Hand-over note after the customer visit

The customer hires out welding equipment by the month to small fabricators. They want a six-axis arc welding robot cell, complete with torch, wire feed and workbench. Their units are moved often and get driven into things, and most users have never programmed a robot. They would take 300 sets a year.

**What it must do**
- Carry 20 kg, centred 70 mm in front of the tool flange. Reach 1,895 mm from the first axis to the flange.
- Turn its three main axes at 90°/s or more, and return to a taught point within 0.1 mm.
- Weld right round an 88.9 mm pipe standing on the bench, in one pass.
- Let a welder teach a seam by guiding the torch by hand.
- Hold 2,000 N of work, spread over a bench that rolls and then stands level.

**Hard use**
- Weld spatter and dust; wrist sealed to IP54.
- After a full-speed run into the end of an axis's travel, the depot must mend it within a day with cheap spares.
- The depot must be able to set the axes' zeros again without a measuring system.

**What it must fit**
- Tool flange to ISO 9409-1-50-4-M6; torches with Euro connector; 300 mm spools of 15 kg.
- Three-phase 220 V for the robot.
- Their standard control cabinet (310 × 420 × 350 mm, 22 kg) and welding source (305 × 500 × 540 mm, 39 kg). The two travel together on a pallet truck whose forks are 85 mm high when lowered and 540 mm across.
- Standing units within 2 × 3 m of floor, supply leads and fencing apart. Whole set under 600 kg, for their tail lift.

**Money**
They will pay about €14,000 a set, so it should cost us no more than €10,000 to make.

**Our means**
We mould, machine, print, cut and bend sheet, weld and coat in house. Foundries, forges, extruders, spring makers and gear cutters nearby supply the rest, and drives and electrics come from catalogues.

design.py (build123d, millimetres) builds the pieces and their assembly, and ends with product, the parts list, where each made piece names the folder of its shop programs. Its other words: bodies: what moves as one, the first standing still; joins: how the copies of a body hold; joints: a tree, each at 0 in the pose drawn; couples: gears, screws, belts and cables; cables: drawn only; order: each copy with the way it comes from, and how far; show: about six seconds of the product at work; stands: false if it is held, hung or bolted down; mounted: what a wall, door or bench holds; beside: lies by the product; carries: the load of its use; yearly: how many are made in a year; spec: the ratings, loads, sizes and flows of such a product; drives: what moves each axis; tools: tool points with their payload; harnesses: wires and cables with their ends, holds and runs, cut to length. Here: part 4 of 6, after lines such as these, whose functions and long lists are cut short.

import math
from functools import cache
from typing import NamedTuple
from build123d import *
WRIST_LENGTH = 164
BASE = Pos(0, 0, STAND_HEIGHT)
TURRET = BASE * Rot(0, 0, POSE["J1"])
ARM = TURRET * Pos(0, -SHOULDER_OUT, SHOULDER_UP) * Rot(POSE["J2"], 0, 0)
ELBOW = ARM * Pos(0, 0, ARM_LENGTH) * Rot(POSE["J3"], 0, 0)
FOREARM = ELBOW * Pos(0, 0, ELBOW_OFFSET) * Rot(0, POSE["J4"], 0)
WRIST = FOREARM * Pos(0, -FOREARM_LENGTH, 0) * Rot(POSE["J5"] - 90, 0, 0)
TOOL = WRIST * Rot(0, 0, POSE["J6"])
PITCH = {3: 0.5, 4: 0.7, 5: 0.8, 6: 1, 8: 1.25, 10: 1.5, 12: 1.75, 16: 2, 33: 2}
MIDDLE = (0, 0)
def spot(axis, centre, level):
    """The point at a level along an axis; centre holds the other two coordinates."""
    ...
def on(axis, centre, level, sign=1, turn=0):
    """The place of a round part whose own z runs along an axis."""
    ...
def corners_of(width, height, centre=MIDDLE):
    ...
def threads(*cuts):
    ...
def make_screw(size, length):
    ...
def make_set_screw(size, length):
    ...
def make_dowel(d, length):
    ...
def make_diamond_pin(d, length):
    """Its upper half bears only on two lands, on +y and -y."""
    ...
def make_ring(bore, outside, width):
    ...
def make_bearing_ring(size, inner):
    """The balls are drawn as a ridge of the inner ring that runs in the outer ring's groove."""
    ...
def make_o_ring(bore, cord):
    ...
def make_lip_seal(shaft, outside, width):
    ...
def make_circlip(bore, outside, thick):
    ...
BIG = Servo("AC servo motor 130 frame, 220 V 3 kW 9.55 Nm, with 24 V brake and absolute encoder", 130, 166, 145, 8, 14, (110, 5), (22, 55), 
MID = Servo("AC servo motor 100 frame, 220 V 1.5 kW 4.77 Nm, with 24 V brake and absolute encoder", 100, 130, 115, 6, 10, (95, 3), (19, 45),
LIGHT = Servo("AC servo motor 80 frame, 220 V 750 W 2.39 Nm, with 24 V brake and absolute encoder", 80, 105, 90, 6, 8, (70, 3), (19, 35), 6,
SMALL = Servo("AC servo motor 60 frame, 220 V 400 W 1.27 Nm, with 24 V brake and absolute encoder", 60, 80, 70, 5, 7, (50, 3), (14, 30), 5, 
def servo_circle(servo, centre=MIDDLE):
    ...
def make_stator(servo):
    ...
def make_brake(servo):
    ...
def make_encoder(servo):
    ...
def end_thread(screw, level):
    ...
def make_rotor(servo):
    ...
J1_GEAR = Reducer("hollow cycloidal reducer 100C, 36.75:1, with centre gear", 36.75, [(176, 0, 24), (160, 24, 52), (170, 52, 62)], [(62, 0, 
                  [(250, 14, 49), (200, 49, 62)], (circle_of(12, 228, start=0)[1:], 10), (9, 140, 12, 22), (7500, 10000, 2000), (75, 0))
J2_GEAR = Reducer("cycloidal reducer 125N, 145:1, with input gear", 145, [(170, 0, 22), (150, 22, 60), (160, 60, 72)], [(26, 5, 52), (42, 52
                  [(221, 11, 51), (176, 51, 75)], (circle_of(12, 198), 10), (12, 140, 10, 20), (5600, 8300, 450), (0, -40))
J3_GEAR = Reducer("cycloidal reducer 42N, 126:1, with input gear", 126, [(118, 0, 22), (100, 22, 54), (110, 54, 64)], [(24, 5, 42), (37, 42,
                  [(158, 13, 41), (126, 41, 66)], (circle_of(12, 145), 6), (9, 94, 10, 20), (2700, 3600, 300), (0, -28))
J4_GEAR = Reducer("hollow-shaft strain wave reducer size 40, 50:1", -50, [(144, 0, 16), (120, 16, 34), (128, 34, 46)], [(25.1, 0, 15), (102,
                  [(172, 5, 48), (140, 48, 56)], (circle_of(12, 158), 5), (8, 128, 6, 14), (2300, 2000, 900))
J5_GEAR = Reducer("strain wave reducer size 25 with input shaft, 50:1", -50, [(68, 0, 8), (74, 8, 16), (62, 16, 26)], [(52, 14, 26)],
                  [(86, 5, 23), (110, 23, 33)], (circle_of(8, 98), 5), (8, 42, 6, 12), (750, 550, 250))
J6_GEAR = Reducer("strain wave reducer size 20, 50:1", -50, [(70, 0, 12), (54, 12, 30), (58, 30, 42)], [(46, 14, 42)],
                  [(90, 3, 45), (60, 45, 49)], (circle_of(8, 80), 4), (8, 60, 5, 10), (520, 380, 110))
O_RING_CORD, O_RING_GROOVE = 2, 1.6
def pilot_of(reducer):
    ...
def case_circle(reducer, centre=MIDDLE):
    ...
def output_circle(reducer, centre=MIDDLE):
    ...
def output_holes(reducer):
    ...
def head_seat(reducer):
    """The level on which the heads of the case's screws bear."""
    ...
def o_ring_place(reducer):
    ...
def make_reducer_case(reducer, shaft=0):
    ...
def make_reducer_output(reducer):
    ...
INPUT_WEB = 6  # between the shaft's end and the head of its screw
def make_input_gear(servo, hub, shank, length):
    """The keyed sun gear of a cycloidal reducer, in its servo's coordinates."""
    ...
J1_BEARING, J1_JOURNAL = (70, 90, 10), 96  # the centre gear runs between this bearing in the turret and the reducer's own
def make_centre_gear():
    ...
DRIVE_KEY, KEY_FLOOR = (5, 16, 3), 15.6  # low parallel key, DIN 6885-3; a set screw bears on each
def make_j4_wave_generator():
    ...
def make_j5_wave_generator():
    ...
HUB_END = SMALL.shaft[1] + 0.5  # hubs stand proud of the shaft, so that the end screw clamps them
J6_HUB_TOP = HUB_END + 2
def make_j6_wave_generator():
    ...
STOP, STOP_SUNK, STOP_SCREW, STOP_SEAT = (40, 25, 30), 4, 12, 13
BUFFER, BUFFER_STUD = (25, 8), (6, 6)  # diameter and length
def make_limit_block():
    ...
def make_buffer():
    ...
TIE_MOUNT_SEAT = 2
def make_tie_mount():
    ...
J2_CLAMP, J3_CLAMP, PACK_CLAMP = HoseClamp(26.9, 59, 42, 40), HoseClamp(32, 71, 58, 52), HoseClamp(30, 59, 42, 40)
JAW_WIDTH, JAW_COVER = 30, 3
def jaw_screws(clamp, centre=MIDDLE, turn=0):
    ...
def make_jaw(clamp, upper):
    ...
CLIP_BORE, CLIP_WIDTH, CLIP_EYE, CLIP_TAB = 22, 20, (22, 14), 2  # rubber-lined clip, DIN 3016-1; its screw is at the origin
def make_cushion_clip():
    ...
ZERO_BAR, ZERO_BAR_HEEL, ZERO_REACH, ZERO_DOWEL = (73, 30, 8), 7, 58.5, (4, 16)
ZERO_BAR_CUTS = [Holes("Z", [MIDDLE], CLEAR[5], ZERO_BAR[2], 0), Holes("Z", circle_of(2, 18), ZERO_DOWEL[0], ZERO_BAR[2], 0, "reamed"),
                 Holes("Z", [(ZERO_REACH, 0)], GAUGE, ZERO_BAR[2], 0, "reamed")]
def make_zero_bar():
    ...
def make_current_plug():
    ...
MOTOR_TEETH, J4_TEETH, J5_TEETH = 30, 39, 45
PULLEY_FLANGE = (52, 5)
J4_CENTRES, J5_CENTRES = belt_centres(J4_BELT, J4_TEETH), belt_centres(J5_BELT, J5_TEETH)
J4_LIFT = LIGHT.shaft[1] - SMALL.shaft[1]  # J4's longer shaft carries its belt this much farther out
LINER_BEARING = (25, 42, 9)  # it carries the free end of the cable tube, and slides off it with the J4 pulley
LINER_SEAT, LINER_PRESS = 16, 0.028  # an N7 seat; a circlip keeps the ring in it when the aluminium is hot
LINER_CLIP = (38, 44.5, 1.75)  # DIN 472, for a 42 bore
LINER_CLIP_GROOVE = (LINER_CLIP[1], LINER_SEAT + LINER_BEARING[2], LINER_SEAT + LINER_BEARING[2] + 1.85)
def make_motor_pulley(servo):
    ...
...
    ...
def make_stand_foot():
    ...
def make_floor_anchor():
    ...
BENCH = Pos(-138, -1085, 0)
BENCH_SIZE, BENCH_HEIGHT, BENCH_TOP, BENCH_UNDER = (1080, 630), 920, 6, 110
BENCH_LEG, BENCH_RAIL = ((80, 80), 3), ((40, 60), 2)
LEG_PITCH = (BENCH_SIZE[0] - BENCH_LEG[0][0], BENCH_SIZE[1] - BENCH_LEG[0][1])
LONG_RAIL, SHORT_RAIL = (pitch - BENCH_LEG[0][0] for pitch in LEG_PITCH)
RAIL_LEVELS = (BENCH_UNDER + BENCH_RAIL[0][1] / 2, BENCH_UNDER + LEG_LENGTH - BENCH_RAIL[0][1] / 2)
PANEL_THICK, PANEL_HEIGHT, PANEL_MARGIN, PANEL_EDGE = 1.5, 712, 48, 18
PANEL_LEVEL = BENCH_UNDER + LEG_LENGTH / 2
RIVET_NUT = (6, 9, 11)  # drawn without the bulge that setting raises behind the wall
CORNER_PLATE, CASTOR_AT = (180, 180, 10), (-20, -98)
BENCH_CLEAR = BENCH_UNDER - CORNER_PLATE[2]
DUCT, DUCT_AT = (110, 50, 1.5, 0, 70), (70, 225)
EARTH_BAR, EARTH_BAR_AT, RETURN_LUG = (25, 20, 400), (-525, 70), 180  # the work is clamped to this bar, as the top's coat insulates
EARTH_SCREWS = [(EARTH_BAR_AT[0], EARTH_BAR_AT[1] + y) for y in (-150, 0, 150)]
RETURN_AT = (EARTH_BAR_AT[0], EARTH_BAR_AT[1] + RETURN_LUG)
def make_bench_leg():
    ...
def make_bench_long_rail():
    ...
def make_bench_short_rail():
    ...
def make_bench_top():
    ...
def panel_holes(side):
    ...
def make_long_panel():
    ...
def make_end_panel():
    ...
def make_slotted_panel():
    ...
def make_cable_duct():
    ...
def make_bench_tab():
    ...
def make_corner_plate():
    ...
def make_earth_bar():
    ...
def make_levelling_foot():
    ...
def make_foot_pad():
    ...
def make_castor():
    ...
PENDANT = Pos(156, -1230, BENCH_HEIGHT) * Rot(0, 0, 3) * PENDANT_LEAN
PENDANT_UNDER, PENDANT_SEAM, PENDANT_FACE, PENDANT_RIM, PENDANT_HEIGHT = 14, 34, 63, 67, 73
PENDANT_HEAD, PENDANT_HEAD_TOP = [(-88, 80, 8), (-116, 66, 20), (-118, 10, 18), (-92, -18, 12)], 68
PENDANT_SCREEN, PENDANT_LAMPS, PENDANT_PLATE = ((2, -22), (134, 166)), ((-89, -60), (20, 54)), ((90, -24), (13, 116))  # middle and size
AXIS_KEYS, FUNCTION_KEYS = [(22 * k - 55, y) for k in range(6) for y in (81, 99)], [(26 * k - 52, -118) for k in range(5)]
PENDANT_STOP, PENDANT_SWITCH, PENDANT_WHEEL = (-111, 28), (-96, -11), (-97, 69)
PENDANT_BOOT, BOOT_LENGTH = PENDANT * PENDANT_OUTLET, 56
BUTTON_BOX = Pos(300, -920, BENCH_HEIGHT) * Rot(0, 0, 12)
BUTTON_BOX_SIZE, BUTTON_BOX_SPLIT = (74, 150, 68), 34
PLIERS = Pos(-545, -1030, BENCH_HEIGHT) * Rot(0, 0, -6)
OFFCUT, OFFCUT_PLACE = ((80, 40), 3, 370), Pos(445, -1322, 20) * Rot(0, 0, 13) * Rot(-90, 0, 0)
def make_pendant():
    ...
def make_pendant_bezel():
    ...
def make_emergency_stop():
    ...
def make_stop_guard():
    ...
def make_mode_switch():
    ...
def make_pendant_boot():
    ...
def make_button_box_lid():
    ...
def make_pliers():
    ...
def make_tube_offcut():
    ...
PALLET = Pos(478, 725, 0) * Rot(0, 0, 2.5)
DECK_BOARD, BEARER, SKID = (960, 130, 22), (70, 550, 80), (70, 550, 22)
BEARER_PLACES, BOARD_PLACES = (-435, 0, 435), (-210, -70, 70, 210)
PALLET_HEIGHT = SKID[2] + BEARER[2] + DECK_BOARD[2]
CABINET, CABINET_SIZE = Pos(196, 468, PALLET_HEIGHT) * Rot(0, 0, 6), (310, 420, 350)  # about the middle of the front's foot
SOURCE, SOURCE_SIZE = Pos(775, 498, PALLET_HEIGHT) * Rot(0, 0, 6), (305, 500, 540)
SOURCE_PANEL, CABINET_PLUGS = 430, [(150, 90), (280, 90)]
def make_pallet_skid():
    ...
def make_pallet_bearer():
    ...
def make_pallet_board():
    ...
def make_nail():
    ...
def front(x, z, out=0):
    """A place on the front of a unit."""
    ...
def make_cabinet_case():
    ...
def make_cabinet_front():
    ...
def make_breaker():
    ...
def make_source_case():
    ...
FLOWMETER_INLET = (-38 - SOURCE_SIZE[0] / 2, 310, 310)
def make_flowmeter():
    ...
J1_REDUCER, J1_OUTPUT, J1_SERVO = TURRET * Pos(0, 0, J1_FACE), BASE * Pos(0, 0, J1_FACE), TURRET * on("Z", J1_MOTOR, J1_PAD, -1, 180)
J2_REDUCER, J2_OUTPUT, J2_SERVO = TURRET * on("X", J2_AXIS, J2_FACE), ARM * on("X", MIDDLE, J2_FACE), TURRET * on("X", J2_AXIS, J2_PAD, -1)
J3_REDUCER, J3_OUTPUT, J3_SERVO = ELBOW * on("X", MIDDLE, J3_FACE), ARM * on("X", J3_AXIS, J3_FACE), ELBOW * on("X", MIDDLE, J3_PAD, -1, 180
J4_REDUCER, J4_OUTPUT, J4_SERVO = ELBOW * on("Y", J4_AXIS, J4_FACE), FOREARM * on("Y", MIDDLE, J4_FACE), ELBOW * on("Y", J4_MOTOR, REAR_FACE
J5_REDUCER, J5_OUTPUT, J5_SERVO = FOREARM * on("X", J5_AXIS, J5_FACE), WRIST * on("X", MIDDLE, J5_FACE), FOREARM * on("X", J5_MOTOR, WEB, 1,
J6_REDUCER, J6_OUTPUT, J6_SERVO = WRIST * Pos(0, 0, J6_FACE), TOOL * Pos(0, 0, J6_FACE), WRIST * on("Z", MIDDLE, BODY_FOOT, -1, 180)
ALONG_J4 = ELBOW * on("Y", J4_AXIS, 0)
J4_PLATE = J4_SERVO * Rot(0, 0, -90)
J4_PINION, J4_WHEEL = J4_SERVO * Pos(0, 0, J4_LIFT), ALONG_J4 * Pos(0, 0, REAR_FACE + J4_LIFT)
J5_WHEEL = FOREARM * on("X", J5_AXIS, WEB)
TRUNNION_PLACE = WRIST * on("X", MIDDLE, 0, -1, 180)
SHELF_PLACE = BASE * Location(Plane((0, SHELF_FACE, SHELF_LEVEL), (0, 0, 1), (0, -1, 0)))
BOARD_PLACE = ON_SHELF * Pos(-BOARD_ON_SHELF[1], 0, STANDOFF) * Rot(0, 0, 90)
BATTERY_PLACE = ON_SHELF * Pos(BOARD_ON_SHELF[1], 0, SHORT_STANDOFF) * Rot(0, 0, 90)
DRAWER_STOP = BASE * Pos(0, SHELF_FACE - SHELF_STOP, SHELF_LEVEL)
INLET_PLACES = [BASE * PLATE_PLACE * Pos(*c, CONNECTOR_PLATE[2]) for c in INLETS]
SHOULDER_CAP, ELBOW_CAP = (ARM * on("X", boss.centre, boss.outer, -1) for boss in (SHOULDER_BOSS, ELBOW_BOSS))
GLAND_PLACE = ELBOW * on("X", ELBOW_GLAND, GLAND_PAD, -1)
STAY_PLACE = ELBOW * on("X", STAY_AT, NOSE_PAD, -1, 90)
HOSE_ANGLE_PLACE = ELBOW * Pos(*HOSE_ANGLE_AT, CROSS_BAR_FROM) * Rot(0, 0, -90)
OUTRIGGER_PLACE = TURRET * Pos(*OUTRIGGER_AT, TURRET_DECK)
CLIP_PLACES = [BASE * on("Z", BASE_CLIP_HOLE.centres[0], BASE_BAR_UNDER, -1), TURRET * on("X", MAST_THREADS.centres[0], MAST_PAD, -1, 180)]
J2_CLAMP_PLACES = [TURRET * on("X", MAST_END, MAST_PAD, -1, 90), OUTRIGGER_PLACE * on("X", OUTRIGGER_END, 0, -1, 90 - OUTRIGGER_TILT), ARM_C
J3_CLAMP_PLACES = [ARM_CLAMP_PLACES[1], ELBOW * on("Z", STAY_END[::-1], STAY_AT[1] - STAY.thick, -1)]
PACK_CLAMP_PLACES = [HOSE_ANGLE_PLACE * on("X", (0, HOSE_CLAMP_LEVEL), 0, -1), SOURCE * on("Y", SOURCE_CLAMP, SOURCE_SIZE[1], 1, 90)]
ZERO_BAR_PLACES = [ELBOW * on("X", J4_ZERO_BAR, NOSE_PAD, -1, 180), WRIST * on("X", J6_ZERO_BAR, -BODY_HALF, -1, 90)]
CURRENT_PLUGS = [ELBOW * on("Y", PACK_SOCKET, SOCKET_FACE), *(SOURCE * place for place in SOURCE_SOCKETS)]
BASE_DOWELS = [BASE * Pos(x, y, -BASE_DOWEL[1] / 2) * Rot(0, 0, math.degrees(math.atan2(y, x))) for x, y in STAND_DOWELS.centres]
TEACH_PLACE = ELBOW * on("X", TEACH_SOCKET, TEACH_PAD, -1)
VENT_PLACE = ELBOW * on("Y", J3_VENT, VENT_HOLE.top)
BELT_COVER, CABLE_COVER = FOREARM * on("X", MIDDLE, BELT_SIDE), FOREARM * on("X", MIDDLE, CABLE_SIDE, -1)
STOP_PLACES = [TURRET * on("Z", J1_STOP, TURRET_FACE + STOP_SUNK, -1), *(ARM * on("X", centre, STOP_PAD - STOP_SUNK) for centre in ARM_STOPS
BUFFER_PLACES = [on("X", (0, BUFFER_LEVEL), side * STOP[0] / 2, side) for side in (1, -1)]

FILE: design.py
# Of each pair of dowels one is a diamond pin, relieved along the line between the two; so is the pin beside the sensor's pilot.
TOOL_DOWELS = [TOOL * place for place in (Pos(*SENSOR_DOWELS[0], SENSOR_UNDER - 8), Pos(*TORCH_ARM_DOWELS[0], TORCH_ARM_TOP - 8),
                                          on("Y", CLAMP_DOWELS[0], CLAMP_BACK - 8), on("Y", CLAMP_MIDDLE, INDEX_TIP))]
TOOL_DIAMOND_PINS = [TOOL * place for place in (Pos(*SENSOR_DOWELS[1], SENSOR_UNDER - 8), on("Z", TORCH_ARM_DOWELS[1], TORCH_ARM_TOP - 8, 1, 90),
                                                on("Y", CLAMP_DOWELS[1], CLAMP_BACK + 8, -1), on("Z", SENSOR_DOWELS[0], SENSOR_TOP + 11, -1))]
ZERO_PINS = [[place * on("Z", (x, y), -ZERO_DOWEL[1] / 2, 1, math.degrees(math.atan2(y, x))) for place in ZERO_BAR_PLACES] for x, y in ZERO_BAR_CUTS[1].centres]
WRIST_PINS = [WRIST * on("Z", (x, y), BODY_FOOT - 8, 1, math.degrees(math.atan2(y, x))) for x, y in WRIST_DOWELS]
SPOOL = TURRET * on("X", SPOOL_AXIS, SPOOL_FROM)
NOZZLE = TOOL * SWAN_NECK * round_bend(NECK_RADIUS, NECK_BEND) * Pos(0, 0, NECK_STRAIGHTS[1])
REAR_CUFF = ELBOW * on("Y", TORCH_SOCKET, TORCH_MOUTH - PLUG_STRAIGHT, -1, PLUG_TURN)
LEAD_GUIDE = REAR_CUFF * round_bend(CUFF_BEND, CUFF_ANGLE / 2) * Rot(0, 0, -PLUG_TURN)
HANDSET_FACE = TOOL * on("Y", (HANDSET_AT[0], 0), HANDSET_FRONT, -1)
STAND_FEET = [Pos(x, y, 0) * Rot(0, 0, 180 * (x < 0)) for x, y in corners_of(*STAND_LEGS)]
BENCH_CORNERS = [BENCH * Pos(*c, 0) * Rot(0, 0, 90 * k) for k, c in enumerate(corners_of(*LEG_PITCH))]
CASTORS = [BENCH * Pos(*c, BENCH_CLEAR) for c in corners_of(*(pitch + 2 * inward for pitch, inward in zip(LEG_PITCH, CASTOR_AT)))]
LONG_PANELS = [BENCH * on("Y", (0, PANEL_LEVEL), side * BENCH_SIZE[1] / 2, side) for side in (-1, 1)]
END_PANELS = [BENCH * on("X", (0, PANEL_LEVEL), side * BENCH_SIZE[0] / 2, side) for side in (-1, 1)]
PANELS = [(place, side) for places, side in zip((LONG_PANELS, END_PANELS), BENCH_SIZE) for place in places]


class Screws(NamedTuple):
    """Socket cap screws, ISO 4762, class 12.9, and the body that carries each. On the arm they and the set screws get thread-locker."""
    size: int
    length: int
    places: list


def seated(body, frames, axis, centres, level, sign):
    """Screws whose heads bear at a level and face along the axis (1) or against it (-1)."""
    return [(body, frame * on(axis, c, level, sign)) for frame in (frames if isinstance(frames, list) else [frames]) for c in centres]


def case_screws(body, place, reducer, length):
    return Screws(reducer.case_screws[1], length, seated(body, place, "Z", case_circle(reducer), head_seat(reducer), 1 if reducer is J5_GEAR else -1))


def output_screws(body, place, reducer, grip, length):
    return Screws(reducer.output_screws[2], length, seated(body, place, "Z", output_circle(reducer), -grip, -1))


def servo_screws(body, place, servo, length):
    return Screws(servo.screw, length, seated(body, place, "Z", servo_circle(servo), -servo.flange, -1))


def end_screw(body, place, servo, level, length):
    return Screws(servo.end_screw, length, seated(body, place, "Z", [MIDDLE], level, 1))


def stop_screw(body, place, length):
    return Screws(STOP_SCREW, length, seated(body, place, "Z", [MIDDLE], STOP_SEAT, 1))


def clamp_screws(clamp, length, bodies, places):
    return Screws(6, length, [screw for body, place in zip(bodies, places) for screw in seated(body, place, "Z", jaw_screws(clamp), clamp.height + JAW_COVER, 1)])


HUB_SCREW = HUB_END + PULLEY_FLANGE[1]
SCREWS = {
    "Anchor screw": Screws(16, 45, seated("cell", BASE, "Z", ANCHORS, FOOT_THICK, 1)),
    "Connector plate screw": Screws(5, 12, seated("cell", BASE * PLATE_PLACE, "Z", PLATE_HOLES, CONNECTOR_PLATE[2], 1)),
    "Inlet screw": Screws(4, 8, seated("cell", BASE * PLATE_PLACE, "Z", INLET_SCREWS.centres, CONNECTOR_PLATE[2] + 4, 1)),
    "Shelf screw": Screws(4, 8, seated("cell", BASE * PLATE_PLACE, "Z", SHELF_SCREWS.centres, CONNECTOR_PLATE[2] + GASKET_FITTED + DRAWER_FRONT[2], 1)),
    "Board screw": Screws(3, 6, seated("cell", BOARD_PLACE, "Z", BOARD_HOLES, BOARD[2], 1)),
    "Battery screw": Screws(3, 10, seated("cell", BATTERY_PLACE, "Z", BATTERY_HOLES, 6, 1)),
    "Drawer stop screw": Screws(3, 5, seated("cell", DRAWER_STOP, "Z", [MIDDLE], 0, -1)),
    "Terminal screw": Screws(4, 16, seated("cell", BASE, "Y", EARTH_TERMINAL_HOLES.centres, EARTH_FACE + EARTH_TERMINAL[2], 1)),
    "Earth screw": Screws(5, 10, seated("lower arm", ARM, "X", ARM_EARTH.centres, ARM_EARTH.top, -1)),  # drawn without the thickness of its lug
    "Clip screw": Screws(6, 12, [(body, place * Pos(0, 0, CLIP_TAB)) for body, place in zip(("cell", "turret"), CLIP_PLACES)]),
    "J2 clamp screw": clamp_screws(J2_CLAMP, 55, ("turret", "turret", "lower arm"), J2_CLAMP_PLACES),
    "J3 clamp screw": clamp_screws(J3_CLAMP, 70, ("lower arm", "elbow"), J3_CLAMP_PLACES),
    "Pack clamp screw": clamp_screws(PACK_CLAMP, 55, ["elbow", "cell"], PACK_CLAMP_PLACES),
    "Zero bar screw": Screws(5, 16, [(body, place * Pos(0, 0, ZERO_BAR[2])) for body, place in zip(("elbow", "wrist"), ZERO_BAR_PLACES)]),
    "J1 output screw": output_screws("cell", J1_OUTPUT, J1_GEAR, J1_FACE - DECK[0], 35),
    "J1 case screw": case_screws("turret", J1_REDUCER, J1_GEAR, 40),
    "J1 servo screw": servo_screws("turret", J1_SERVO, BIG, 30),
    "J1 pinion screw": end_screw("J1 rotor", J1_SERVO, BIG, PINION_SCREW, 30),
    "J1 limit screw": stop_screw("turret", STOP_PLACES[0], 30),
    "Bracket screw": Screws(6, 16, seated("turret", TURRET, "X", MAST_HOLES, MAST_PAD + MAST_THICK, 1) + seated("turret", TURRET, "Z", OUTRIGGER_HOLES, TURRET_DECK + OUTRIGGER.thick, 1)),
    "Post screw": Screws(10, 25, seated("turret", TURRET, "X", POST_HOLES, POST_PAD + POST[1], 1)),
    "Hub screw": Screws(10, 16, seated("turret", SPOOL, "Z", HUB_SCREWS, -POST[1], -1)),
    "J2 case screw": case_screws("turret", J2_REDUCER, J2_GEAR, 45),
    "J2 servo screw": servo_screws("turret", J2_SERVO, BIG, 30),
    "J2 gear screw": end_screw("J2 rotor", J2_SERVO, BIG, BIG.shaft[1] + INPUT_WEB, 20),
    "J2 output screw": output_screws("lower arm", J2_OUTPUT, J2_GEAR, J2_FACE - SHOULDER_BOSS.floor, 35),
    "Shoulder cap screw": Screws(5, 12, seated("lower arm", SHOULDER_CAP, "Z", cover_circle(SHOULDER_BOSS), COVER_THICK, 1)),
    "Elbow cap screw": Screws(5, 12, seated("lower arm", ELBOW_CAP, "Z", cover_circle(ELBOW_BOSS), COVER_THICK, 1)),
    "J2 limit screw": stop_screw("lower arm", STOP_PLACES[1], 30),
    "Arm limit screw": stop_screw("lower arm", STOP_PLACES[2], 25),
    "J3 output screw": output_screws("lower arm", J3_OUTPUT, J3_GEAR, J3_FACE - ELBOW_BOSS.floor, 30),
    "J3 case screw": case_screws("elbow", J3_REDUCER, J3_GEAR, 45),
    "J3 servo screw": servo_screws("elbow", J3_SERVO, MID, 25),
    "J3 gear screw": end_screw("J3 rotor", J3_SERVO, MID, MID.shaft[1] + INPUT_WEB, 20),
    "Elbow cover screw": Screws(5, 12, seated("elbow", ELBOW, "X", ELBOW_COVER_SCREWS, ELBOW_COVER_FROM + ELBOW_COVER_WALL, 1)),
    "Rear cover screw": Screws(5, 16, seated("elbow", ELBOW, "Y", REAR_COVER_SCREWS, REAR_FACE + REAR_COVER_SEAT, 1)),
    "Gland screw": Screws(5, 16, seated("elbow", GLAND_PLACE, "Z", GLAND_HOLES, GLAND_FLANGE, 1)),
    "Stay screw": Screws(6, 16, seated("elbow", ELBOW, "X", STAY_HOLES, NOSE_PAD - STAY.thick, -1)),
    "Socket screw": Screws(3, 10, seated("elbow", ELBOW, "X", TEACH_SCREWS, TEACH_PAD - TEACH_FLANGE, -1)),
    "Hose clamp screw": Screws(5, 10, seated("elbow", ELBOW, "Z", HOSE_CLAMP_HOLES.centres, CROSS_BAR_FROM + HOSE_ANGLE.thick, 1)),
    "Feeder bracket screw": Screws(8, 16, seated("elbow", ELBOW, "Z", FEEDER_SCREWS, CROSS_BAR_FROM, 1)),
    "Isolator screw": Screws(8, 20, seated("elbow", ELBOW, "Z", ISOLATORS, CROSS_BAR_FROM + ISOLATOR_SEAT, -1)),
    "Cross bar screw": Screws(6, 16, [place for holes in BRACKET_SIDE_HOLES for place in seated("elbow", ELBOW * Pos(0, 0, TOP_PAD), "X", holes.centres, holes.top, holes.top)]),
    "Feed drive screw": Screws(6, 12, seated("elbow", ELBOW, "Z", FEED_HOLES.centres, FEEDER_UNDER, -1)),
    "Door screw": Screws(4, 8, seated("elbow", ELBOW, "X", DOOR_HOLES.centres, FEEDER_HALF + 1.5, 1)),
    "J4 case screw": case_screws("elbow", J4_REDUCER, J4_GEAR, 50),
    "J4 servo screw": servo_screws("elbow", J4_SERVO, LIGHT, 14),
    "J4 plate screw": Screws(5, 14, seated("elbow", J4_PLATE, "Z", corners_of(*PLATE_SLOTS[LIGHT]), MOTOR_PLATE[2], 1)),
    "J4 pulley screw": end_screw("J4 rotor", J4_PINION, LIGHT, HUB_SCREW, 16),
    "J4 output screw": output_screws("forearm", J4_OUTPUT, J4_GEAR, J4_FACE - NECK_SEAT, 25),
    "Neck screw": Screws(8, 30, seated("forearm", FOREARM, "Y", NECK_SCREWS, NECK_FLOOR, 1)),
    "Side cover screw": Screws(4, 12, seated("forearm", [BELT_COVER, CABLE_COVER], "Z", SIDE_COVER_SCREWS, SIDE_COVER_SEAT, 1)),
    "Fork tie screw": Screws(4, 12, seated("forearm", FOREARM, "X", [FORK_TIE], -WEB - TIE_MOUNT_SEAT, -1)),
    "J5 case screw": case_screws("forearm", J5_REDUCER, J5_GEAR, 25),
    "J5 servo screw": servo_screws("forearm", J5_SERVO, SMALL, 12),
    "J5 plate screw": Screws(5, 16, seated("forearm", J5_SERVO, "Z", corners_of(*PLATE_SLOTS[SMALL]), MOTOR_PLATE[2], 1)),
    "J5 pulley screw": end_screw("J5 rotor", J5_SERVO, SMALL, HUB_SCREW, 16),
    "J5 wheel screw": end_screw("J5 input", J5_WHEEL, SMALL, HUB_SCREW, 16),
    "J5 output screw": output_screws("wrist", J5_OUTPUT, J5_GEAR, J5_FACE - BODY_SEAT, 20),
    "Trunnion screw": Screws(4, 14, seated("wrist", TRUNNION_PLACE, "Z", TRUNNION_SCREWS, TRUNNION_FLANGE, 1)),
    "Wrist plate screw": Screws(6, 20, seated("wrist", WRIST, "Z", WRIST_PLATE_SCREWS, PLATE_UNDER + 7, -1)),
    "J6 case screw": case_screws("wrist", J6_REDUCER, J6_GEAR, 45),
    "J6 servo screw": servo_screws("wrist", J6_SERVO, SMALL, 16),
    "J6 hub screw": end_screw("J6 rotor", J6_SERVO, SMALL, J6_HUB_TOP, 12),
    "J6 output screw": output_screws("tool", J6_OUTPUT, J6_GEAR, J6_FACE - FLANGE_SEAT, 16),
    "Adapter screw": Screws(6, 16, seated("tool", TOOL, "Z", FLANGE_SCREWS, ADAPTER_SEAT, -1)),
    "Sensor screw": Screws(5, 25, seated("tool", TOOL, "Z", SENSOR_SCREWS, SENSOR_SEAT, -1)),
    "Handset screw": Screws(5, 35, seated("tool", TOOL, "Z", HANDSET_SCREWS, ADAPTER_UNDER, 1)),
    "Tool plate screw": Screws(6, 20, seated("tool", TOOL, "Z", FLANGE_SCREWS, TORCH_ARM_TOP, -1)),
    "Torch arm screw": Screws(6, 25, seated("tool", TOOL, "Z", TORCH_ARM_SCREWS, SENSOR_UNDER, 1)),
    "Clamp screw": Screws(6, 30, seated("tool", TOOL, "Y", CLAMP_SCREWS, CLAMP_BACK + TORCH_ARM[1], 1)),
    "Pinch screw": Screws(6, 35, seated("tool", TOOL, "Y", PINCH_SCREWS, PINCH_SEAT, -1)),
    "Panel screw": Screws(6, 12, seated("cell", LONG_PANELS, "Z", panel_holes(BENCH_SIZE[0]), PANEL_THICK, 1) + seated("cell", END_PANELS, "Z", panel_holes(BENCH_SIZE[1]), PANEL_THICK, 1)),
    "Castor screw": Screws(8, 12, seated("cell", CASTORS, "Z", corners_of(56, 46), -4, -1)),
    "Earth bar screw": Screws(5, 25, seated("cell", BENCH, "Z", EARTH_SCREWS, BENCH_HEIGHT + EARTH_BAR[1], 1)),
    "Return screw": Screws(10, 16, seated("cell", BENCH, "Z", [RETURN_AT], BENCH_HEIGHT + EARTH_BAR[1], 1)),  # drawn without the thickness of its lug
}


def screws(name):
    return [place * make_screw(*SCREWS[name][:2]) for _, place in SCREWS[name].places]


if __name__ == "__main__":
    assembly = Compound(children=[
        Pos(0, 0, STAND_UNDER) * make_stand_top(),  # Stand top-1
        *[Pos(*c, STAND_FOOT[2]) * make_stand_leg() for c in corners_of(*STAND_LEGS)],  # Stand leg
        *[on("Y", (side * STAND_LEGS[0] / 2, z), -STAND_LONG / 2, 1, turn) * make_stand_long_rail() for z, turn in zip(STAND_RAILS, (-90, 90)) for side in (-1, 1)],  # Stand long rail
        *[on("X", (side * STAND_LEGS[1] / 2, z), -STAND_SHORT / 2, 1, -90) * make_stand_short_rail() for z in STAND_RAILS for side in (-1, 1)],  # Stand short rail
        *[foot * make_stand_foot() for foot in STAND_FEET],  # Stand foot
        *[foot * Pos(*c, 0) * make_floor_anchor() for foot in STAND_FEET for c in FLOOR_ANCHORS],  # Floor anchor
        BASE_DOWELS[0] * make_dowel(*BASE_DOWEL),  # Base dowel-1
        BASE_DOWELS[1] * make_diamond_pin(*BASE_DOWEL),  # Diamond pin-1
        BASE * make_base(),  # Base-1
        BASE * make_j1_cable_tube(),  # J1 cable tube-1
        BASE * Pos(0, 0, J1_RING_LEVEL) * make_o_ring(J1_TUBE_RING, O_RING_CORD),  # J1 tube O-ring-1
        BASE * PLATE_PLACE * make_connector_plate(),  # Connector plate-1
        BASE * PLATE_PLACE * Pos(0, 0, -GASKET_FITTED) * make_plate_gasket(),  # Plate gasket-1
        BASE * PLATE_PLACE * Pos(0, 0, CONNECTOR_PLATE[2]) * make_drawer_gasket(),  # Drawer gasket-1
        BASE * PLATE_PLACE * Pos(0, 0, CONNECTOR_PLATE[2] + GASKET_FITTED) * make_drawer_front(),  # Drawer front-1
        BASE * make_earth_terminal(),  # Earth terminal-1
        *[place * make_cushion_clip() for place in CLIP_PLACES],  # Cushion clip
        *[place * make_inlet() for place in INLET_PLACES],  # Inlet
        *[place * make_hood() for place in INLET_PLACES],  # Hood
        SHELF_PLACE * make_battery_shelf(),  # Battery shelf-1
        *[BOARD_PLACE * Pos(*c, -STANDOFF) * make_standoff(STANDOFF) for c in BOARD_HOLES],  # Standoff
        *[BATTERY_PLACE * Pos(*c, -SHORT_STANDOFF) * make_standoff(SHORT_STANDOFF) for c in BATTERY_HOLES],  # Short standoff
        DRAWER_STOP * make_standoff(SHORT_STANDOFF),  # Short standoff-3
        BOARD_PLACE * make_battery_board(),  # Battery board-1
        BATTERY_PLACE * make_battery_pack(),  # Battery pack-1
        J1_OUTPUT * make_reducer_output(J1_GEAR),  # J1 reducer output-1
        J1_REDUCER * make_reducer_case(J1_GEAR),  # J1 reducer case-1
        J1_REDUCER * make_centre_gear(),  # J1 centre gear-1
        J1_REDUCER * Pos(0, 0, J1_JOURNAL) * make_bearing_ring(J1_BEARING, True),  # J1 bearing inner ring-1
        J1_REDUCER * Pos(0, 0, J1_JOURNAL) * make_bearing_ring(J1_BEARING, False),  # J1 bearing outer ring-1
        J1_REDUCER * o_ring_place(J1_GEAR) * make_o_ring(pilot_of(J1_GEAR), O_RING_CORD),  # J1 O-ring-1
        TURRET * make_turret(),  # Turret-1
        TURRET * make_turret_boot(),  # Turret boot-1
        TURRET * on("Z", MIDDLE, J1_TUBE_SEAL_FLOOR, -1) * make_lip_seal(*J1_TUBE_SEAL),  # J1 tube seal-1
        TURRET * on("Z", J1_MOTOR, J1_SEAL_FLOOR + J1_SEAL[2], -1) * make_lip_seal(*J1_SEAL),  # J1 shaft seal-1
        *[place * make_stator(BIG) for place in (J1_SERVO, J2_SERVO)],  # Main stator
        *[place * make_rotor(BIG) for place in (J1_SERVO, J2_SERVO)],  # Main rotor

        *[place * make_brake(BIG) for place in (J1_SERVO, J2_SERVO)],  # Main brake
        *[place * make_encoder(BIG) for place in (J1_SERVO, J2_SERVO)],  # Main encoder
        J1_SERVO * make_j1_pinion(),  # J1 pinion-1
        J1_SERVO * make_pinion_washer(),  # Pinion washer-1
        *[TURRET * Pos(*c, TURRET_DECK) * make_grease_plug() for c in J1_PLUGS],  # Grease plug
        *[TURRET * on("X", c, -1) * make_grease_plug() for c in J2_PLUGS],  # Grease plug
        BASE * on("X", J1_DRAIN, DRAIN_FACE) * make_grease_plug(),  # Grease plug-4
        *[ARM * on("X", centre, floor, -1) * make_grease_plug() for centre, floor, _ in ARM_PLUGS],  # Grease plug
        VENT_PLACE * Pos(0, 0, VENT_PIPE[1]) * make_grease_plug(),  # Grease plug-7
        VENT_PLACE * make_vent_pipe(),  # Vent pipe-1
        *[place * make_limit_block() for place in STOP_PLACES[::2]],  # Limit block
        STOP_PLACES[1] * make_limit_block(),  # Shoulder stop-1
        *[stop * end * make_buffer() for stop in STOP_PLACES[::2] for end in BUFFER_PLACES],  # Buffer
        *[STOP_PLACES[1] * end * make_buffer() for end in BUFFER_PLACES],  # Shoulder buffer
        TURRET * on("X", MIDDLE, MAST_PAD) * make_cable_mast(),  # Cable mast-1
        OUTRIGGER_PLACE * make_cable_outrigger(),  # Cable outrigger-1
        *[place * make_jaw(J2_CLAMP, False) for place in J2_CLAMP_PLACES],  # J2 clamp saddle
        *[place * make_jaw(J2_CLAMP, True) for place in J2_CLAMP_PLACES],  # J2 clamp cap
        J2_REDUCER * make_reducer_case(J2_GEAR),  # J2 reducer case-1
        J2_OUTPUT * make_reducer_output(J2_GEAR),  # J2 reducer output-1
        J2_SERVO * make_input_gear(BIG, J2_SEAL[0], 24, 105),  # J2 input gear-1
        J2_REDUCER * o_ring_place(J2_GEAR) * make_o_ring(pilot_of(J2_GEAR), O_RING_CORD),  # J2 O-ring-1
        TURRET * on("X", J2_AXIS, J2_SEAL_FLOOR + J2_SEAL[2], -1) * make_lip_seal(*J2_SEAL),  # J2 shaft seal-1
        ARM * make_lower_arm(),  # Lower arm-1
        *[ARM * on("X", (side * y, z), x) * make_dowel(8.4, 6) for y, z, levels in FIXTURE for side in (-1, 1) for x in levels],  # Blanking plug
        SHOULDER_CAP * make_shoulder_cap(),  # Shoulder cap-1
        ELBOW_CAP * make_elbow_cap(),  # Elbow cap-1
        *[place * make_jaw(J3_CLAMP, False) for place in J3_CLAMP_PLACES],  # J3 clamp saddle
        *[place * make_jaw(J3_CLAMP, True) for place in J3_CLAMP_PLACES],  # J3 clamp cap
        J3_OUTPUT * make_reducer_output(J3_GEAR),  # J3 reducer output-1
        J3_REDUCER * make_reducer_case(J3_GEAR),  # J3 reducer case-1
        J3_SERVO * make_input_gear(MID, J3_SEAL[0], 22, 87),  # J3 input gear-1
        J3_REDUCER * o_ring_place(J3_GEAR) * make_o_ring(pilot_of(J3_GEAR), O_RING_CORD),  # J3 O-ring-1
        ELBOW * on("X", MIDDLE, 0) * make_j3_motor_flange(),  # J3 motor flange-1
        ELBOW * on("X", MIDDLE, J3_SEAL_FLOOR + J3_SEAL[2], -1) * make_lip_seal(*J3_SEAL),  # J3 shaft seal-1
        J3_SERVO * make_stator(MID),  # J3 stator-1
        J3_SERVO * make_rotor(MID),  # J3 rotor-1
        J3_SERVO * make_brake(MID),  # J3 brake-1
        J3_SERVO * make_encoder(MID),  # J3 encoder-1
        ELBOW * make_elbow_housing(),  # Elbow housing-1
        ELBOW * on("X", MIDDLE, ELBOW_COVER_FROM) * make_elbow_cover(),  # Elbow cover-1
        ELBOW * on("Y", MIDDLE, REAR_FACE, 1, 180) * make_rear_cover(),  # Rear cover-1
        GLAND_PLACE * make_flanged_gland(),  # Flanged gland-1
        STAY_PLACE * make_conduit_stay(),  # Conduit stay-1
        *[place * make_zero_bar() for place in ZERO_BAR_PLACES],  # Zero bar
        *[place * make_dowel(*ZERO_DOWEL) for place in ZERO_PINS[0]],  # Zero dowel
        *[place * make_diamond_pin(*ZERO_DOWEL) for place in ZERO_PINS[1]],  # Zero diamond pin
        TEACH_PLACE * make_teach_socket(),  # Teach socket-1
        FOREARM * on("X", FORK_TIE, -WEB, -1, -90) * make_tie_mount(),  # Tie mount-1
        J4_REDUCER * make_reducer_case(J4_GEAR, 52),  # J4 reducer case-1
        J4_OUTPUT * make_reducer_output(J4_GEAR),  # J4 reducer output-1
        J4_REDUCER * make_j4_wave_generator(),  # J4 wave generator-1
        J4_REDUCER * o_ring_place(J4_GEAR) * make_o_ring(pilot_of(J4_GEAR), O_RING_CORD),  # J4 O-ring-1
        ALONG_J4 * make_j4_drive_tube(),  # J4 drive tube-1
        J4_OUTPUT * make_j4_cable_tube(),  # J4 cable tube-1
        *[J4_OUTPUT * on("Z", MIDDLE, *end) * make_edge_bush() for end in ((0, -1), (LINER[2], 1))],  # Edge bush
        ALONG_J4 * Pos(0, 0, REAR_FACE - J4_BEARING[2]) * make_bearing_ring(J4_BEARING, True),  # J4 bearing inner ring-1
        ALONG_J4 * Pos(0, 0, REAR_FACE - J4_BEARING[2]) * make_bearing_ring(J4_BEARING, False),  # J4 bearing outer ring-1
        J4_WHEEL * make_j4_pulley(),  # J4 pulley-1
        J4_WHEEL * Pos(0, 0, LINER_SEAT) * make_bearing_ring(LINER_BEARING, True),  # Tube bearing inner ring-1
        J4_WHEEL * Pos(0, 0, LINER_SEAT) * make_bearing_ring(LINER_BEARING, False),  # Tube bearing outer ring-1
        J4_WHEEL * Pos(0, 0, LINER_CLIP_GROOVE[1]) * make_circlip(*LINER_CLIP),  # Pulley circlip-1
        *[ALONG_J4 * on("X", (0, level), KEY_FLOOR) * make_pad(*DRIVE_KEY, 2.4) for level in KEY_LEVELS],  # Drive key
        *[ALONG_J4 * on("X", (0, level), KEY_FLOOR + DRIVE_KEY[2] + 8) * make_set_screw(6, 8) for level in KEY_LEVELS],  # Set screw
        J4_SERVO * make_stator(LIGHT),  # J4 stator-1
        J4_SERVO * make_rotor(LIGHT),  # J4 rotor-1
        J4_SERVO * make_brake(LIGHT),  # J4 brake-1
        J4_SERVO * make_encoder(LIGHT),  # J4 encoder-1
        J4_PLATE * make_motor_plate(LIGHT),  # J4 motor plate-1
        J4_PINION * make_motor_pulley(LIGHT),  # J4 motor pulley-1
        *[place * make_stator(SMALL) for place in (J5_SERVO, J6_SERVO)],  # Wrist stator
        *[place * make_rotor(SMALL) for place in (J5_SERVO, J6_SERVO)],  # Wrist rotor
        *[place * make_brake(SMALL) for place in (J5_SERVO, J6_SERVO)],  # Wrist brake
        *[place * make_encoder(SMALL) for place in (J5_SERVO, J6_SERVO)],  # Wrist encoder
        J5_SERVO * make_motor_plate(SMALL),  # Motor plate-1
        J5_SERVO * make_motor_pulley(SMALL),  # Motor pulley-1
        *[place * Pos(0, 0, HUB_END) * make_pulley_flange() for place in (J4_PINION, J5_SERVO, J5_WHEEL)],  # Pulley flange
        J4_PLATE * Pos(0, 0, J4_LIFT) * make_belt(J4_TEETH, J4_CENTRES),  # J4 belt-1
        FOREARM * on("Y", MIDDLE, 0) * make_forearm_neck(),  # Forearm neck-1
        FOREARM * on("Y", NECK_DOWEL, NECK_END - 10) * make_dowel(6, 20),  # Neck dowel-1
        FOREARM * make_forearm_fork(),  # Forearm fork-1
        FOREARM * on("X", J5_GAUGE_HOLE.centres[0], J5_GAUGE_HOLE.top, -1) * make_gauge_plug(),  # Gauge plug-1
        *[place * make_side_cover() for place in (BELT_COVER, CABLE_COVER)],  # Side cover
        J5_SERVO * make_belt(J5_TEETH, J5_CENTRES),  # J5 belt-1
        J5_WHEEL * make_j5_pulley(),  # J5 pulley-1
        J5_REDUCER * make_reducer_case(J5_GEAR, 20),  # J5 reducer case-1
        J5_OUTPUT * make_reducer_output(J5_GEAR),  # J5 reducer output-1
        J5_REDUCER * make_j5_wave_generator(),  # J5 wave generator-1
        WRIST * make_wrist_body(),  # Wrist body-1
        TRUNNION_PLACE * make_trunnion(),  # Trunnion-1
        TRUNNION_PLACE * Pos(0, 0, WEB - J5_BEARING[2]) * make_bearing_ring(J5_BEARING, True),  # J5 bearing inner ring-1
        TRUNNION_PLACE * Pos(0, 0, WEB - J5_BEARING[2]) * make_bearing_ring(J5_BEARING, False),  # J5 bearing outer ring-1
        TRUNNION_PLACE * Pos(0, 0, WEB) * make_circlip(CIRCLIP_GROOVE[0], 56, 2),  # Circlip-1
        WRIST * make_wrist_plate(),  # Wrist plate-1
        WRIST_PINS[0] * make_dowel(*WRIST_DOWEL),  # Wrist dowel-1
        WRIST_PINS[1] * make_diamond_pin(*WRIST_DOWEL),  # Wrist diamond pin-1
        WRIST * on("Z", MIDDLE, J6_SEAL_FLOOR, -1) * make_lip_seal(*J6_SEAL),  # J6 shaft seal-1
        J6_REDUCER * make_reducer_case(J6_GEAR, 46),  # J6 reducer case-1
        J6_OUTPUT * make_reducer_output(J6_GEAR),  # J6 reducer output-1
        J6_SERVO * make_j6_wave_generator(),  # J6 wave generator-1
        J6_REDUCER * o_ring_place(J6_GEAR) * make_o_ring(pilot_of(J6_GEAR), O_RING_CORD),  # J6 O-ring-1
        TOOL * make_tool_flange(),  # Tool flange-1
        TOOL * Pos(*FLANGE_DOWEL, -WRIST_LENGTH - 8) * make_dowel(6, 16),  # Flange dowel-1
        TOOL * make_sensor_adapter(),  # Sensor adapter-1
        TOOL * make_handset_bracket(),  # Handset bracket-1
        TOOL * make_force_sensor(),  # Force sensor-1
        TOOL * make_handset_mount(),  # Handset mount-1
        TOOL * make_handset(),  # Handset-1
        HANDSET_FACE * Pos(0, HANDSET_KNOB) * make_button(52, 20),  # Handset knob-1
        HANDSET_FACE * Pos(0, -304) * make_pad(38, 30, 1, 2),  # Handset display-1
        *[HANDSET_FACE * Pos(16 * u, -336 - 13 * v, -1) * make_pad(12, 9, 2, 2) for u in (-1, 0, 1) for v in range(4)],  # Handset key
        TOOL * make_tool_plate(),  # Tool plate-1
        TOOL * make_torch_arm(),  # Torch arm-1
        TOOL * make_torch_clamp(),  # Torch clamp-1
        TOOL * make_clamp_cap(),  # Clamp cap-1
        *[place * make_dowel(*TOOL_DOWEL) for place in TOOL_DOWELS],  # Tool dowel
        *[place * make_diamond_pin(*TOOL_DOWEL) for place in TOOL_DIAMOND_PINS],  # Tool diamond pin
        TOOL * make_torch_body(),  # Torch body-1
        TOOL * make_torch_cuff(),  # Torch cuff-1
        TOOL * Pos(*TORCH_AT, CLAMP_TOP + 0.5) * make_ring(TORCH_D, 46, 6),  # Torch collar-1
        TOOL * make_torch_grip(),  # Torch grip-1
        TOOL * make_torch_lever(),  # Torch lever-1
        TOOL * on("Y", (-3, -446), TORCH_AT[1] - 21, -1) * make_pad(26, 26, 9, 4),  # Torch switch-1
        TOOL * SWAN_NECK * make_torch_neck(),  # Torch neck-1
        NOZZLE * make_gas_nozzle(),  # Gas nozzle-1
        NOZZLE * make_contact_tip(),  # Contact tip-1
        REAR_CUFF * make_torch_plug(),  # Torch plug-1
        LEAD_GUIDE * make_lead_guide(),  # Lead guide-1
        ELBOW * Pos(0, 0, TOP_PAD) * make_feeder_bracket(),  # Feeder bracket-1
        HOSE_ANGLE_PLACE * make_hose_angle(),  # Hose angle-1
        *[place * make_jaw(PACK_CLAMP, False) for place in PACK_CLAMP_PLACES],  # Pack clamp saddle
        *[place * make_jaw(PACK_CLAMP, True) for place in PACK_CLAMP_PLACES],  # Pack clamp cap
        *[place * make_current_plug() for place in CURRENT_PLUGS],  # Current plug
        *[ELBOW * Pos(0, y, CROSS_BAR_FROM) * make_cross_bar() for y in CROSS_BAR_PLACES],  # Cross bar
        *[ELBOW * Pos(*c, ISOLATOR_FROM) * make_isolator() for c in ISOLATORS],  # Isolator
        ELBOW * make_feeder_case(),  # Feeder case-1
        ELBOW * make_feeder_door(),  # Feeder door-1
        ELBOW * make_feed_drive(),  # Feed drive-1
        TURRET * make_spool_post(),  # Spool post-1
        SPOOL * make_spool_case(),  # Spool case-1
        SPOOL * make_wire_spool(),  # Wire spool-1
        SPOOL * make_spool_lid(),  # Spool lid-1
        *[corner * Pos(0, 0, BENCH_UNDER) * make_bench_leg() for corner in BENCH_CORNERS],  # Bench leg
        *[BENCH * on("X", (side * (BENCH_SIZE[1] - BENCH_RAIL[0][0]) / 2, z), -LONG_RAIL / 2, 1, 90 + 90 * side) * make_bench_long_rail() for z in RAIL_LEVELS for side in (-1, 1)],  # Bench long rail
        *[BENCH * on("Y", (side * (BENCH_SIZE[0] - BENCH_RAIL[0][0]) / 2, z), -SHORT_RAIL / 2, 1, 90 + 90 * side) * make_bench_short_rail() for z in RAIL_LEVELS for side in (-1, 1)],  # Bench short rail
        BENCH * Pos(0, 0, BENCH_HEIGHT - BENCH_TOP) * make_bench_top(),  # Bench top-1
        *[corner * Pos(0, 0, BENCH_CLEAR) * make_corner_plate() for corner in BENCH_CORNERS],  # Corner plate
        *[place * Pos(0, BENCH_UNDER + 8 - PANEL_LEVEL) * make_bench_tab() for place in (LONG_PANELS[0], END_PANELS[1])],  # Bench tab
        *[place * Pos(*c, -RIVET_NUT[2]) * make_ring(*RIVET_NUT) for place, side in PANELS for c in panel_holes(side)],  # Rivet nut
        *[place * make_long_panel() for place in LONG_PANELS],  # Long panel
        END_PANELS[0] * make_end_panel(),  # End panel-1
        END_PANELS[1] * make_slotted_panel(),  # Slotted panel-1
        END_PANELS[1] * Pos(DUCT_AT[0], DUCT_AT[1] - PANEL_LEVEL, PANEL_THICK) * Rot(90, 0, 0) * make_cable_duct(),  # Cable duct-1
        BENCH * Pos(*EARTH_BAR_AT, BENCH_HEIGHT) * make_earth_bar(),  # Earth bar-1
        *[corner * make_levelling_foot() for corner in BENCH_CORNERS],  # Levelling foot
        *[corner * make_foot_pad() for corner in BENCH_CORNERS],  # Foot pad
        *[place * make_castor() for place in CASTORS],  # Castor
        PENDANT * make_pendant(),  # Pendant-1
        PENDANT_BOOT * make_pendant_boot(),  # Pendant boot-1
        PENDANT * make_pendant_bezel(),  # Pendant bezel-1
        PENDANT * Pos(*PENDANT_SCREEN[0], PENDANT_FACE) * make_pad(*PENDANT_SCREEN[1], 2, 2),  # Pendant screen-1
        PENDANT * Pos(*PENDANT_LAMPS[0], PENDANT_RIM - 1) * make_pad(*PENDANT_LAMPS[1], 3, 3),  # Pendant lamp panel-1
        *[PENDANT * Pos(*PENDANT_LAMPS[0], PENDANT_RIM + 2) * Pos(0, y, 0) * make_button(7, 2) for y in (-18, 0, 18)],  # Pendant lamp
        PENDANT * Pos(*PENDANT_PLATE[0], PENDANT_RIM - 1) * make_pad(*PENDANT_PLATE[1], 2, 3),  # Pendant plate-1
        *[PENDANT * Pos(*c, PENDANT_RIM) * make_pad(17, 14, 3, 3) for c in FUNCTION_KEYS + AXIS_KEYS],  # Pendant key
        PENDANT * Pos(*PENDANT_STOP, PENDANT_HEAD_TOP) * make_emergency_stop(),  # Emergency stop-1
        PENDANT * on("Z", PENDANT_STOP, PENDANT_HEAD_TOP, 1, -20) * make_stop_guard(),  # Stop guard-1
        PENDANT * Pos(*PENDANT_SWITCH, PENDANT_HEAD_TOP) * make_mode_switch(),  # Mode switch-1
        PENDANT * Pos(*PENDANT_WHEEL, PENDANT_HEAD_TOP) * make_button(28, 16),  # Pendant knob-1
        BUTTON_BOX * make_pad(*BUTTON_BOX_SIZE[:2], BUTTON_BOX_SPLIT, 7),  # Button box-1
        BUTTON_BOX * Pos(0, 0, BUTTON_BOX_SPLIT) * make_button_box_lid(),  # Button box lid-1
        *[BUTTON_BOX * Pos(0, 42 * k, BUTTON_BOX_SIZE[2]) * make_button(30, 10) for k in (-1, 0, 1)],  # Push button
        PLIERS * make_pliers(),  # Pliers-1
        OFFCUT_PLACE * make_tube_offcut(),  # Tube offcut-1
        *[PALLET * Pos(x, 0, 0) * make_pallet_skid() for x in BEARER_PLACES],  # Pallet skid
        *[PALLET * Pos(x, 0, SKID[2]) * make_pallet_bearer() for x in BEARER_PLACES],  # Pallet bearer
        *[PALLET * Pos(0, y, PALLET_HEIGHT - DECK_BOARD[2]) * make_pallet_board() for y in BOARD_PLACES],  # Pallet board
        *[PALLET * Pos(x, y, PALLET_HEIGHT - 1) * make_nail() for x in BEARER_PLACES for y in BOARD_PLACES],  # Nail
        *[PALLET * on("Z", (x, y), 1, -1) * make_nail() for x in BEARER_PLACES for y in (-160, 160)],  # Nail
        CABINET * make_cabinet_case(),  # Cabinet-1
        CABINET * make_cabinet_front(),  # Cabinet front-1
        CABINET * front(104, 296) * make_button(56, 26),  # Main switch-1
        *[CABINET * front(42 * k - 4, 308) * make_button(26, 12) for k in (-1, 0, 1)],  # Cabinet lamp
        CABINET * front(14, 62) * make_pad(64, 50, 3, 4),  # Cabinet hatch-1
        *[CABINET * front(x, 280) * make_button(14, 6) for x in (5, 27, 49)],  # Cabinet button
        CABINET * front(-59, 115) * make_breaker(),  # Cabinet breaker-1
        *[CABINET * front(x, z) * make_button(32, 16) for x, z in ((117, 93), (-12, 184))],  # Cabinet cap
        SOURCE * make_source_case(),  # Welding source-1
        SOURCE * front(0, SOURCE_PANEL) * make_pad(286, 186, 4, 14),  # Source panel-1
        SOURCE * front(-14, SOURCE_PANEL + 56, 4) * make_pad(176, 50, 1, 3),  # Source display-1
        SOURCE * front(-4, SOURCE_PANEL - 4, 4) * make_pad(156, 44, 1, 3),  # Source chart-1
        *[SOURCE * front(81 * k + side * 16, SOURCE_PANEL - 40, 4) * make_pad(20, 20, 3, 4) for k in (-1, 0, 1) for side in (-1, 1)],  # Source key
        *[SOURCE * front(x, SOURCE_PANEL + 6, 4) * make_pad(16, 20, 3, 4) for x in (-96, 89, 108)],  # Source side key
        SOURCE * front(106, SOURCE_PANEL + 46, 4) * make_button(38, 18),  # Source knob-1
        SOURCE * make_flowmeter(),  # Flowmeter-1
        SOURCE * on("Y", (FLOWMETER_INLET[0], 536), FLOWMETER_INLET[1] - 25, -1) * make_button(20, 12),  # Flow knob-1
        *screws("Anchor screw"),  # Anchor screw
        *screws("Connector plate screw"),  # Connector plate screw
        *screws("Inlet screw"),  # Inlet screw
        *screws("Shelf screw"),  # Shelf screw
        *screws("Board screw"),  # Board screw
        *screws("Battery screw"),  # Battery screw
        *screws("Drawer stop screw"),  # Drawer stop screw
        *screws("Earth screw"),  # Earth screw
        *screws("Terminal screw"),  # Terminal screw
        *screws("Clip screw"),  # Clip screw
        *screws("J2 clamp screw"),  # J2 clamp screw
        *screws("J3 clamp screw"),  # J3 clamp screw
        *screws("Pack clamp screw"),  # Pack clamp screw
        *screws("Zero bar screw"),  # Zero bar screw
        *screws("Stay screw"),  # Stay screw
        *screws("J1 output screw"),  # J1 output screw
        *screws("J1 case screw"),  # J1 case screw
        *screws("J1 servo screw"),  # J1 servo screw
        *screws("J1 pinion screw"),  # J1 pinion screw
        *screws("J1 limit screw"),  # J1 limit screw
        *screws("J2 limit screw"),  # J2 limit screw
        *screws("Bracket screw"),  # Bracket screw
        *screws("Post screw"),  # Post screw
        *screws("Hub screw"),  # Hub screw
        *screws("J2 case screw"),  # J2 case screw
        *screws("J2 servo screw"),  # J2 servo screw
        *screws("J2 gear screw"),  # J2 gear screw
        *screws("J2 output screw"),  # J2 output screw
        *screws("Shoulder cap screw"),  # Shoulder cap screw
        *screws("Elbow cap screw"),  # Elbow cap screw
        *screws("Arm limit screw"),  # Arm limit screw
        *screws("J3 output screw"),  # J3 output screw
        *screws("J3 case screw"),  # J3 case screw
        *screws("J3 servo screw"),  # J3 servo screw
        *screws("J3 gear screw"),  # J3 gear screw
        *screws("Elbow cover screw"),  # Elbow cover screw
        *screws("Rear cover screw"),  # Rear cover screw
        *screws("Gland screw"),  # Gland screw
        *screws("Socket screw"),  # Socket screw
        *screws("Hose clamp screw"),  # Hose clamp screw
        *screws("Feeder bracket screw"),  # Feeder bracket screw
        *screws("Isolator screw"),  # Isolator screw
        *screws("Cross bar screw"),  # Cross bar screw
        *screws("Feed drive screw"),  # Feed drive screw
        *screws("Door screw"),  # Door screw
        *screws("J4 case screw"),  # J4 case screw
        *screws("J4 servo screw"),  # J4 servo screw
        *screws("J4 plate screw"),  # J4 plate screw
        *screws("J4 pulley screw"),  # J4 pulley screw
        *screws("J4 output screw"),  # J4 output screw
        *screws("Neck screw"),  # Neck screw
        *screws("Side cover screw"),  # Side cover screw
        *screws("Fork tie screw"),  # Fork tie screw
        *screws("J5 case screw"),  # J5 case screw
        *screws("J5 servo screw"),  # J5 servo screw
        *screws("J5 plate screw"),  # J5 plate screw
        *screws("J5 pulley screw"),  # J5 pulley screw
        *screws("J5 wheel screw"),  # J5 wheel screw
        *screws("J5 output screw"),  # J5 output screw
        *screws("Trunnion screw"),  # Trunnion screw
        *screws("Wrist plate screw"),  # Wrist plate screw
        *screws("J6 case screw"),  # J6 case screw
        *screws("J6 servo screw"),  # J6 servo screw

        *screws("J6 hub screw"),  # J6 hub screw
        *screws("J6 output screw"),  # J6 output screw
        *screws("Adapter screw"),  # Adapter screw
        *screws("Sensor screw"),  # Sensor screw
        *screws("Handset screw"),  # Handset screw
        *screws("Tool plate screw"),  # Tool plate screw
        *screws("Torch arm screw"),  # Torch arm screw
        *screws("Clamp screw"),  # Clamp screw
        *screws("Pinch screw"),  # Pinch screw
        *screws("Panel screw"),  # Panel screw
        *screws("Castor screw"),  # Castor screw
        *screws("Earth bar screw"),  # Earth bar screw
        *screws("Return screw"),  # Return screw
    ])


# ---------------------------------------------------------------- parts list
STEEL, C45, ALUMINIUM, A356 = "mild steel S235", "steel C45", "aluminium 6061-T6", "aluminium A356"
RED, BLACK, DARK, WHITE = "#b3202c paint", "#18191a paint", "#25282a paint", "#dfe1dc paint"
PLASTIC, ZINC, BLACKENED = "black plastic", "zinc steel", "blackened steel"
CONNECTOR_SET = "heavy-duty connector set size 16B, 40 poles and PE, 16 A: bulkhead housing, hood, locking lever and crimp inserts"
TEACHER = "drag-teaching handset 24 V with knob, display and keys"
TORCH = "air-cooled robot MIG torch 350 A with insulated body and index hole, hose pack and liner"
FEEDER = "four-roll robot wire feeder 24 V with gas valve and Euro connector"
SPOOL_HOLDER = "spool holder for 300 mm spools, with braked hub and latched cover"
FOOT_UNIT = "levelling foot M16 with lock nut and pad"
PENDANT_UNIT = "teach pendant 24 V with touch screen, enabling switch and emergency stop"
BOX_UNIT = "three-button control box 24 V (start, hold, stop)"
CONTROLLER = "robot control cabinet 5.87 kVA with six servo drives, brake outputs and safety relay"
SOURCE_UNIT = "pulse MIG welding source 350 A with gas flowmeter"


def made(folder, material, finish, *cuts):
    return {"folder": folder, "material": material, "finish": finish, "threads": threads(*cuts)}


def bought(name, finish, grams, *holes):
    return {"bought": name, "finish": finish, "grams": grams, "threads": threads(*holes)}


def servo_part(servo, which):
    """Stator, rotor, brake or encoder."""
    if which == 1:
        return {**bought(servo.name, "steel", servo.grams[1]), "threads": end_thread(servo.end_screw, servo.shaft[1])}
    return {**bought(servo.name, BLACK, servo.grams[which]), "material": "aluminium A380"}


def reducer_part(reducer, which, finish="steel"):
    """Case, output or input."""
    return {**bought(reducer.name, finish, reducer.grams[which], *[output_holes(reducer)] * (which == 1)), "material": "alloy steel 42CrMo4"}


def o_ring(reducer):
    return {"bought": f"ORING {pilot_of(reducer)}x{O_RING_CORD}", "material": "rubber NBR"}


def lip_seal(size):
    return {**bought("radial shaft seal DIN 3760 {}x{}x{}".format(*size), "black rubber", size[1] // 4), "material": "rubber FKM"}


def stud(size, a, b, axis="Z", centre=MIDDLE):
    return [{"male": True, "d": size, "pitch": PITCH[size], "from": spot(axis, centre, a), "to": spot(axis, centre, b)}]


def buffer(finish):
    return {**bought("polyurethane buffer {}x{}, 92 Shore A, on an M6 stud".format(*BUFFER), finish, 9), "threads": stud(BUFFER_STUD[0], 0, -BUFFER_STUD[1])}


def diamond_pin(size, grams):
    return bought("diamond dowel pin {}x{}, hardened and ground".format(*size), "steel", grams)


def jaw(clamp, grams):
    return bought(f"hose clamp DIN 3015-1, {clamp.bore} mm, with elastomer jaws and cover plate", PLASTIC, grams)


def each(name, *numbers):
    """Copies by their numbers; one number stands for all up to it."""
    return [f"{name}-{n}" for n in (range(1, numbers[0] + 1) if len(numbers) == 1 else numbers)]


def screws_on(body):
    return [f"{name}-{n}" for name, row in SCREWS.items() for n, (carrier, _) in enumerate(row.places, 1) if carrier == body]


PIECES = {
    "Stand top": made("stand_top", STEEL, BLACK, STAND_HOLES),
    "Stand leg": made("stand_leg", STEEL, BLACK),
    "Stand long rail": made("stand_long_rail", STEEL, BLACK),
    "Stand short rail": made("stand_short_rail", STEEL, BLACK),
    "Stand foot": made("stand_foot", STEEL, BLACK),
    "Floor anchor": bought("wedge anchor M16x125 with nut and washer", ZINC, 95),
    "Base dowel": {"bought": "ISO2338 {}x{}".format(*BASE_DOWEL)},
    "Diamond pin": diamond_pin(BASE_DOWEL, 9),
    "Base": made("base", "cast iron", RED, *BASE_CUTS, BASE_CLIP_HOLE),
    "J1 cable tube": made("j1_cable_tube", C45, BLACKENED),
    "J1 tube O-ring": {"bought": f"ORING {J1_TUBE_RING}x{O_RING_CORD}", "material": "rubber NBR"},
    "Connector plate": made("connector_plate", STEEL, BLACK, INLET_SCREWS, SHELF_SCREWS),
    "Plate gasket": made("plate_gasket", "rubber EPDM", "black rubber"),
    "Drawer gasket": made("drawer_gasket", "rubber EPDM", "black rubber"),
    "Drawer front": made("drawer_front", STEEL, ZINC),
    "Earth terminal": bought(f"brass earth terminal bar, {EARTH_WAYS} ways for up to 6 mm2", "brass", 58),
    "Cushion clip": bought(f"rubber-lined clip DIN 3016-1, {CLIP_BORE} mm", "black rubber", 20),
    "Inlet": bought(CONNECTOR_SET, "grey paint", 220),
    "Hood": bought(CONNECTOR_SET, "grey paint", 260),
    "Battery shelf": made("battery_shelf", STEEL, ZINC),
    "Standoff": {"bought": f"STANDOFF M3x{STANDOFF}"},
    "Short standoff": {"bought": f"STANDOFF M3x{SHORT_STANDOFF}"},
    "Battery board": made("battery_board", "FR4", "green plastic"),
    "Battery pack": bought("encoder backup battery, two lithium cells ER14505 3.6 V in a holder with leads", "blue plastic", 55),
    "J1 reducer output": reducer_part(J1_GEAR, 1),
    "J1 reducer case": reducer_part(J1_GEAR, 0),
    "J1 centre gear": reducer_part(J1_GEAR, 2),
    "J1 bearing inner ring": bought("ball bearing 6814 70x90x10", "steel", 62),
    "J1 bearing outer ring": bought("ball bearing 6814 70x90x10", "steel", 72),
    "J1 O-ring": o_ring(J1_GEAR),
    "Turret": made("turret", "ductile iron", RED, *TURRET_CUTS),
    "Turret boot": {**bought(f"split rubber boot, {BOOT_SEAT} to {CLIP_BORE + 1} mm", "black rubber", 40), "material": "rubber NBR"},
    "J1 tube seal": lip_seal(J1_TUBE_SEAL),
    "J1 shaft seal": lip_seal(J1_SEAL),
    "Main stator": servo_part(BIG, 0),
    "Main rotor": servo_part(BIG, 1),
    "Main brake": servo_part(BIG, 2),
    "Main encoder": servo_part(BIG, 3),
    "J1 pinion": made("j1_pinion", "alloy steel 42CrMo4", "steel"),
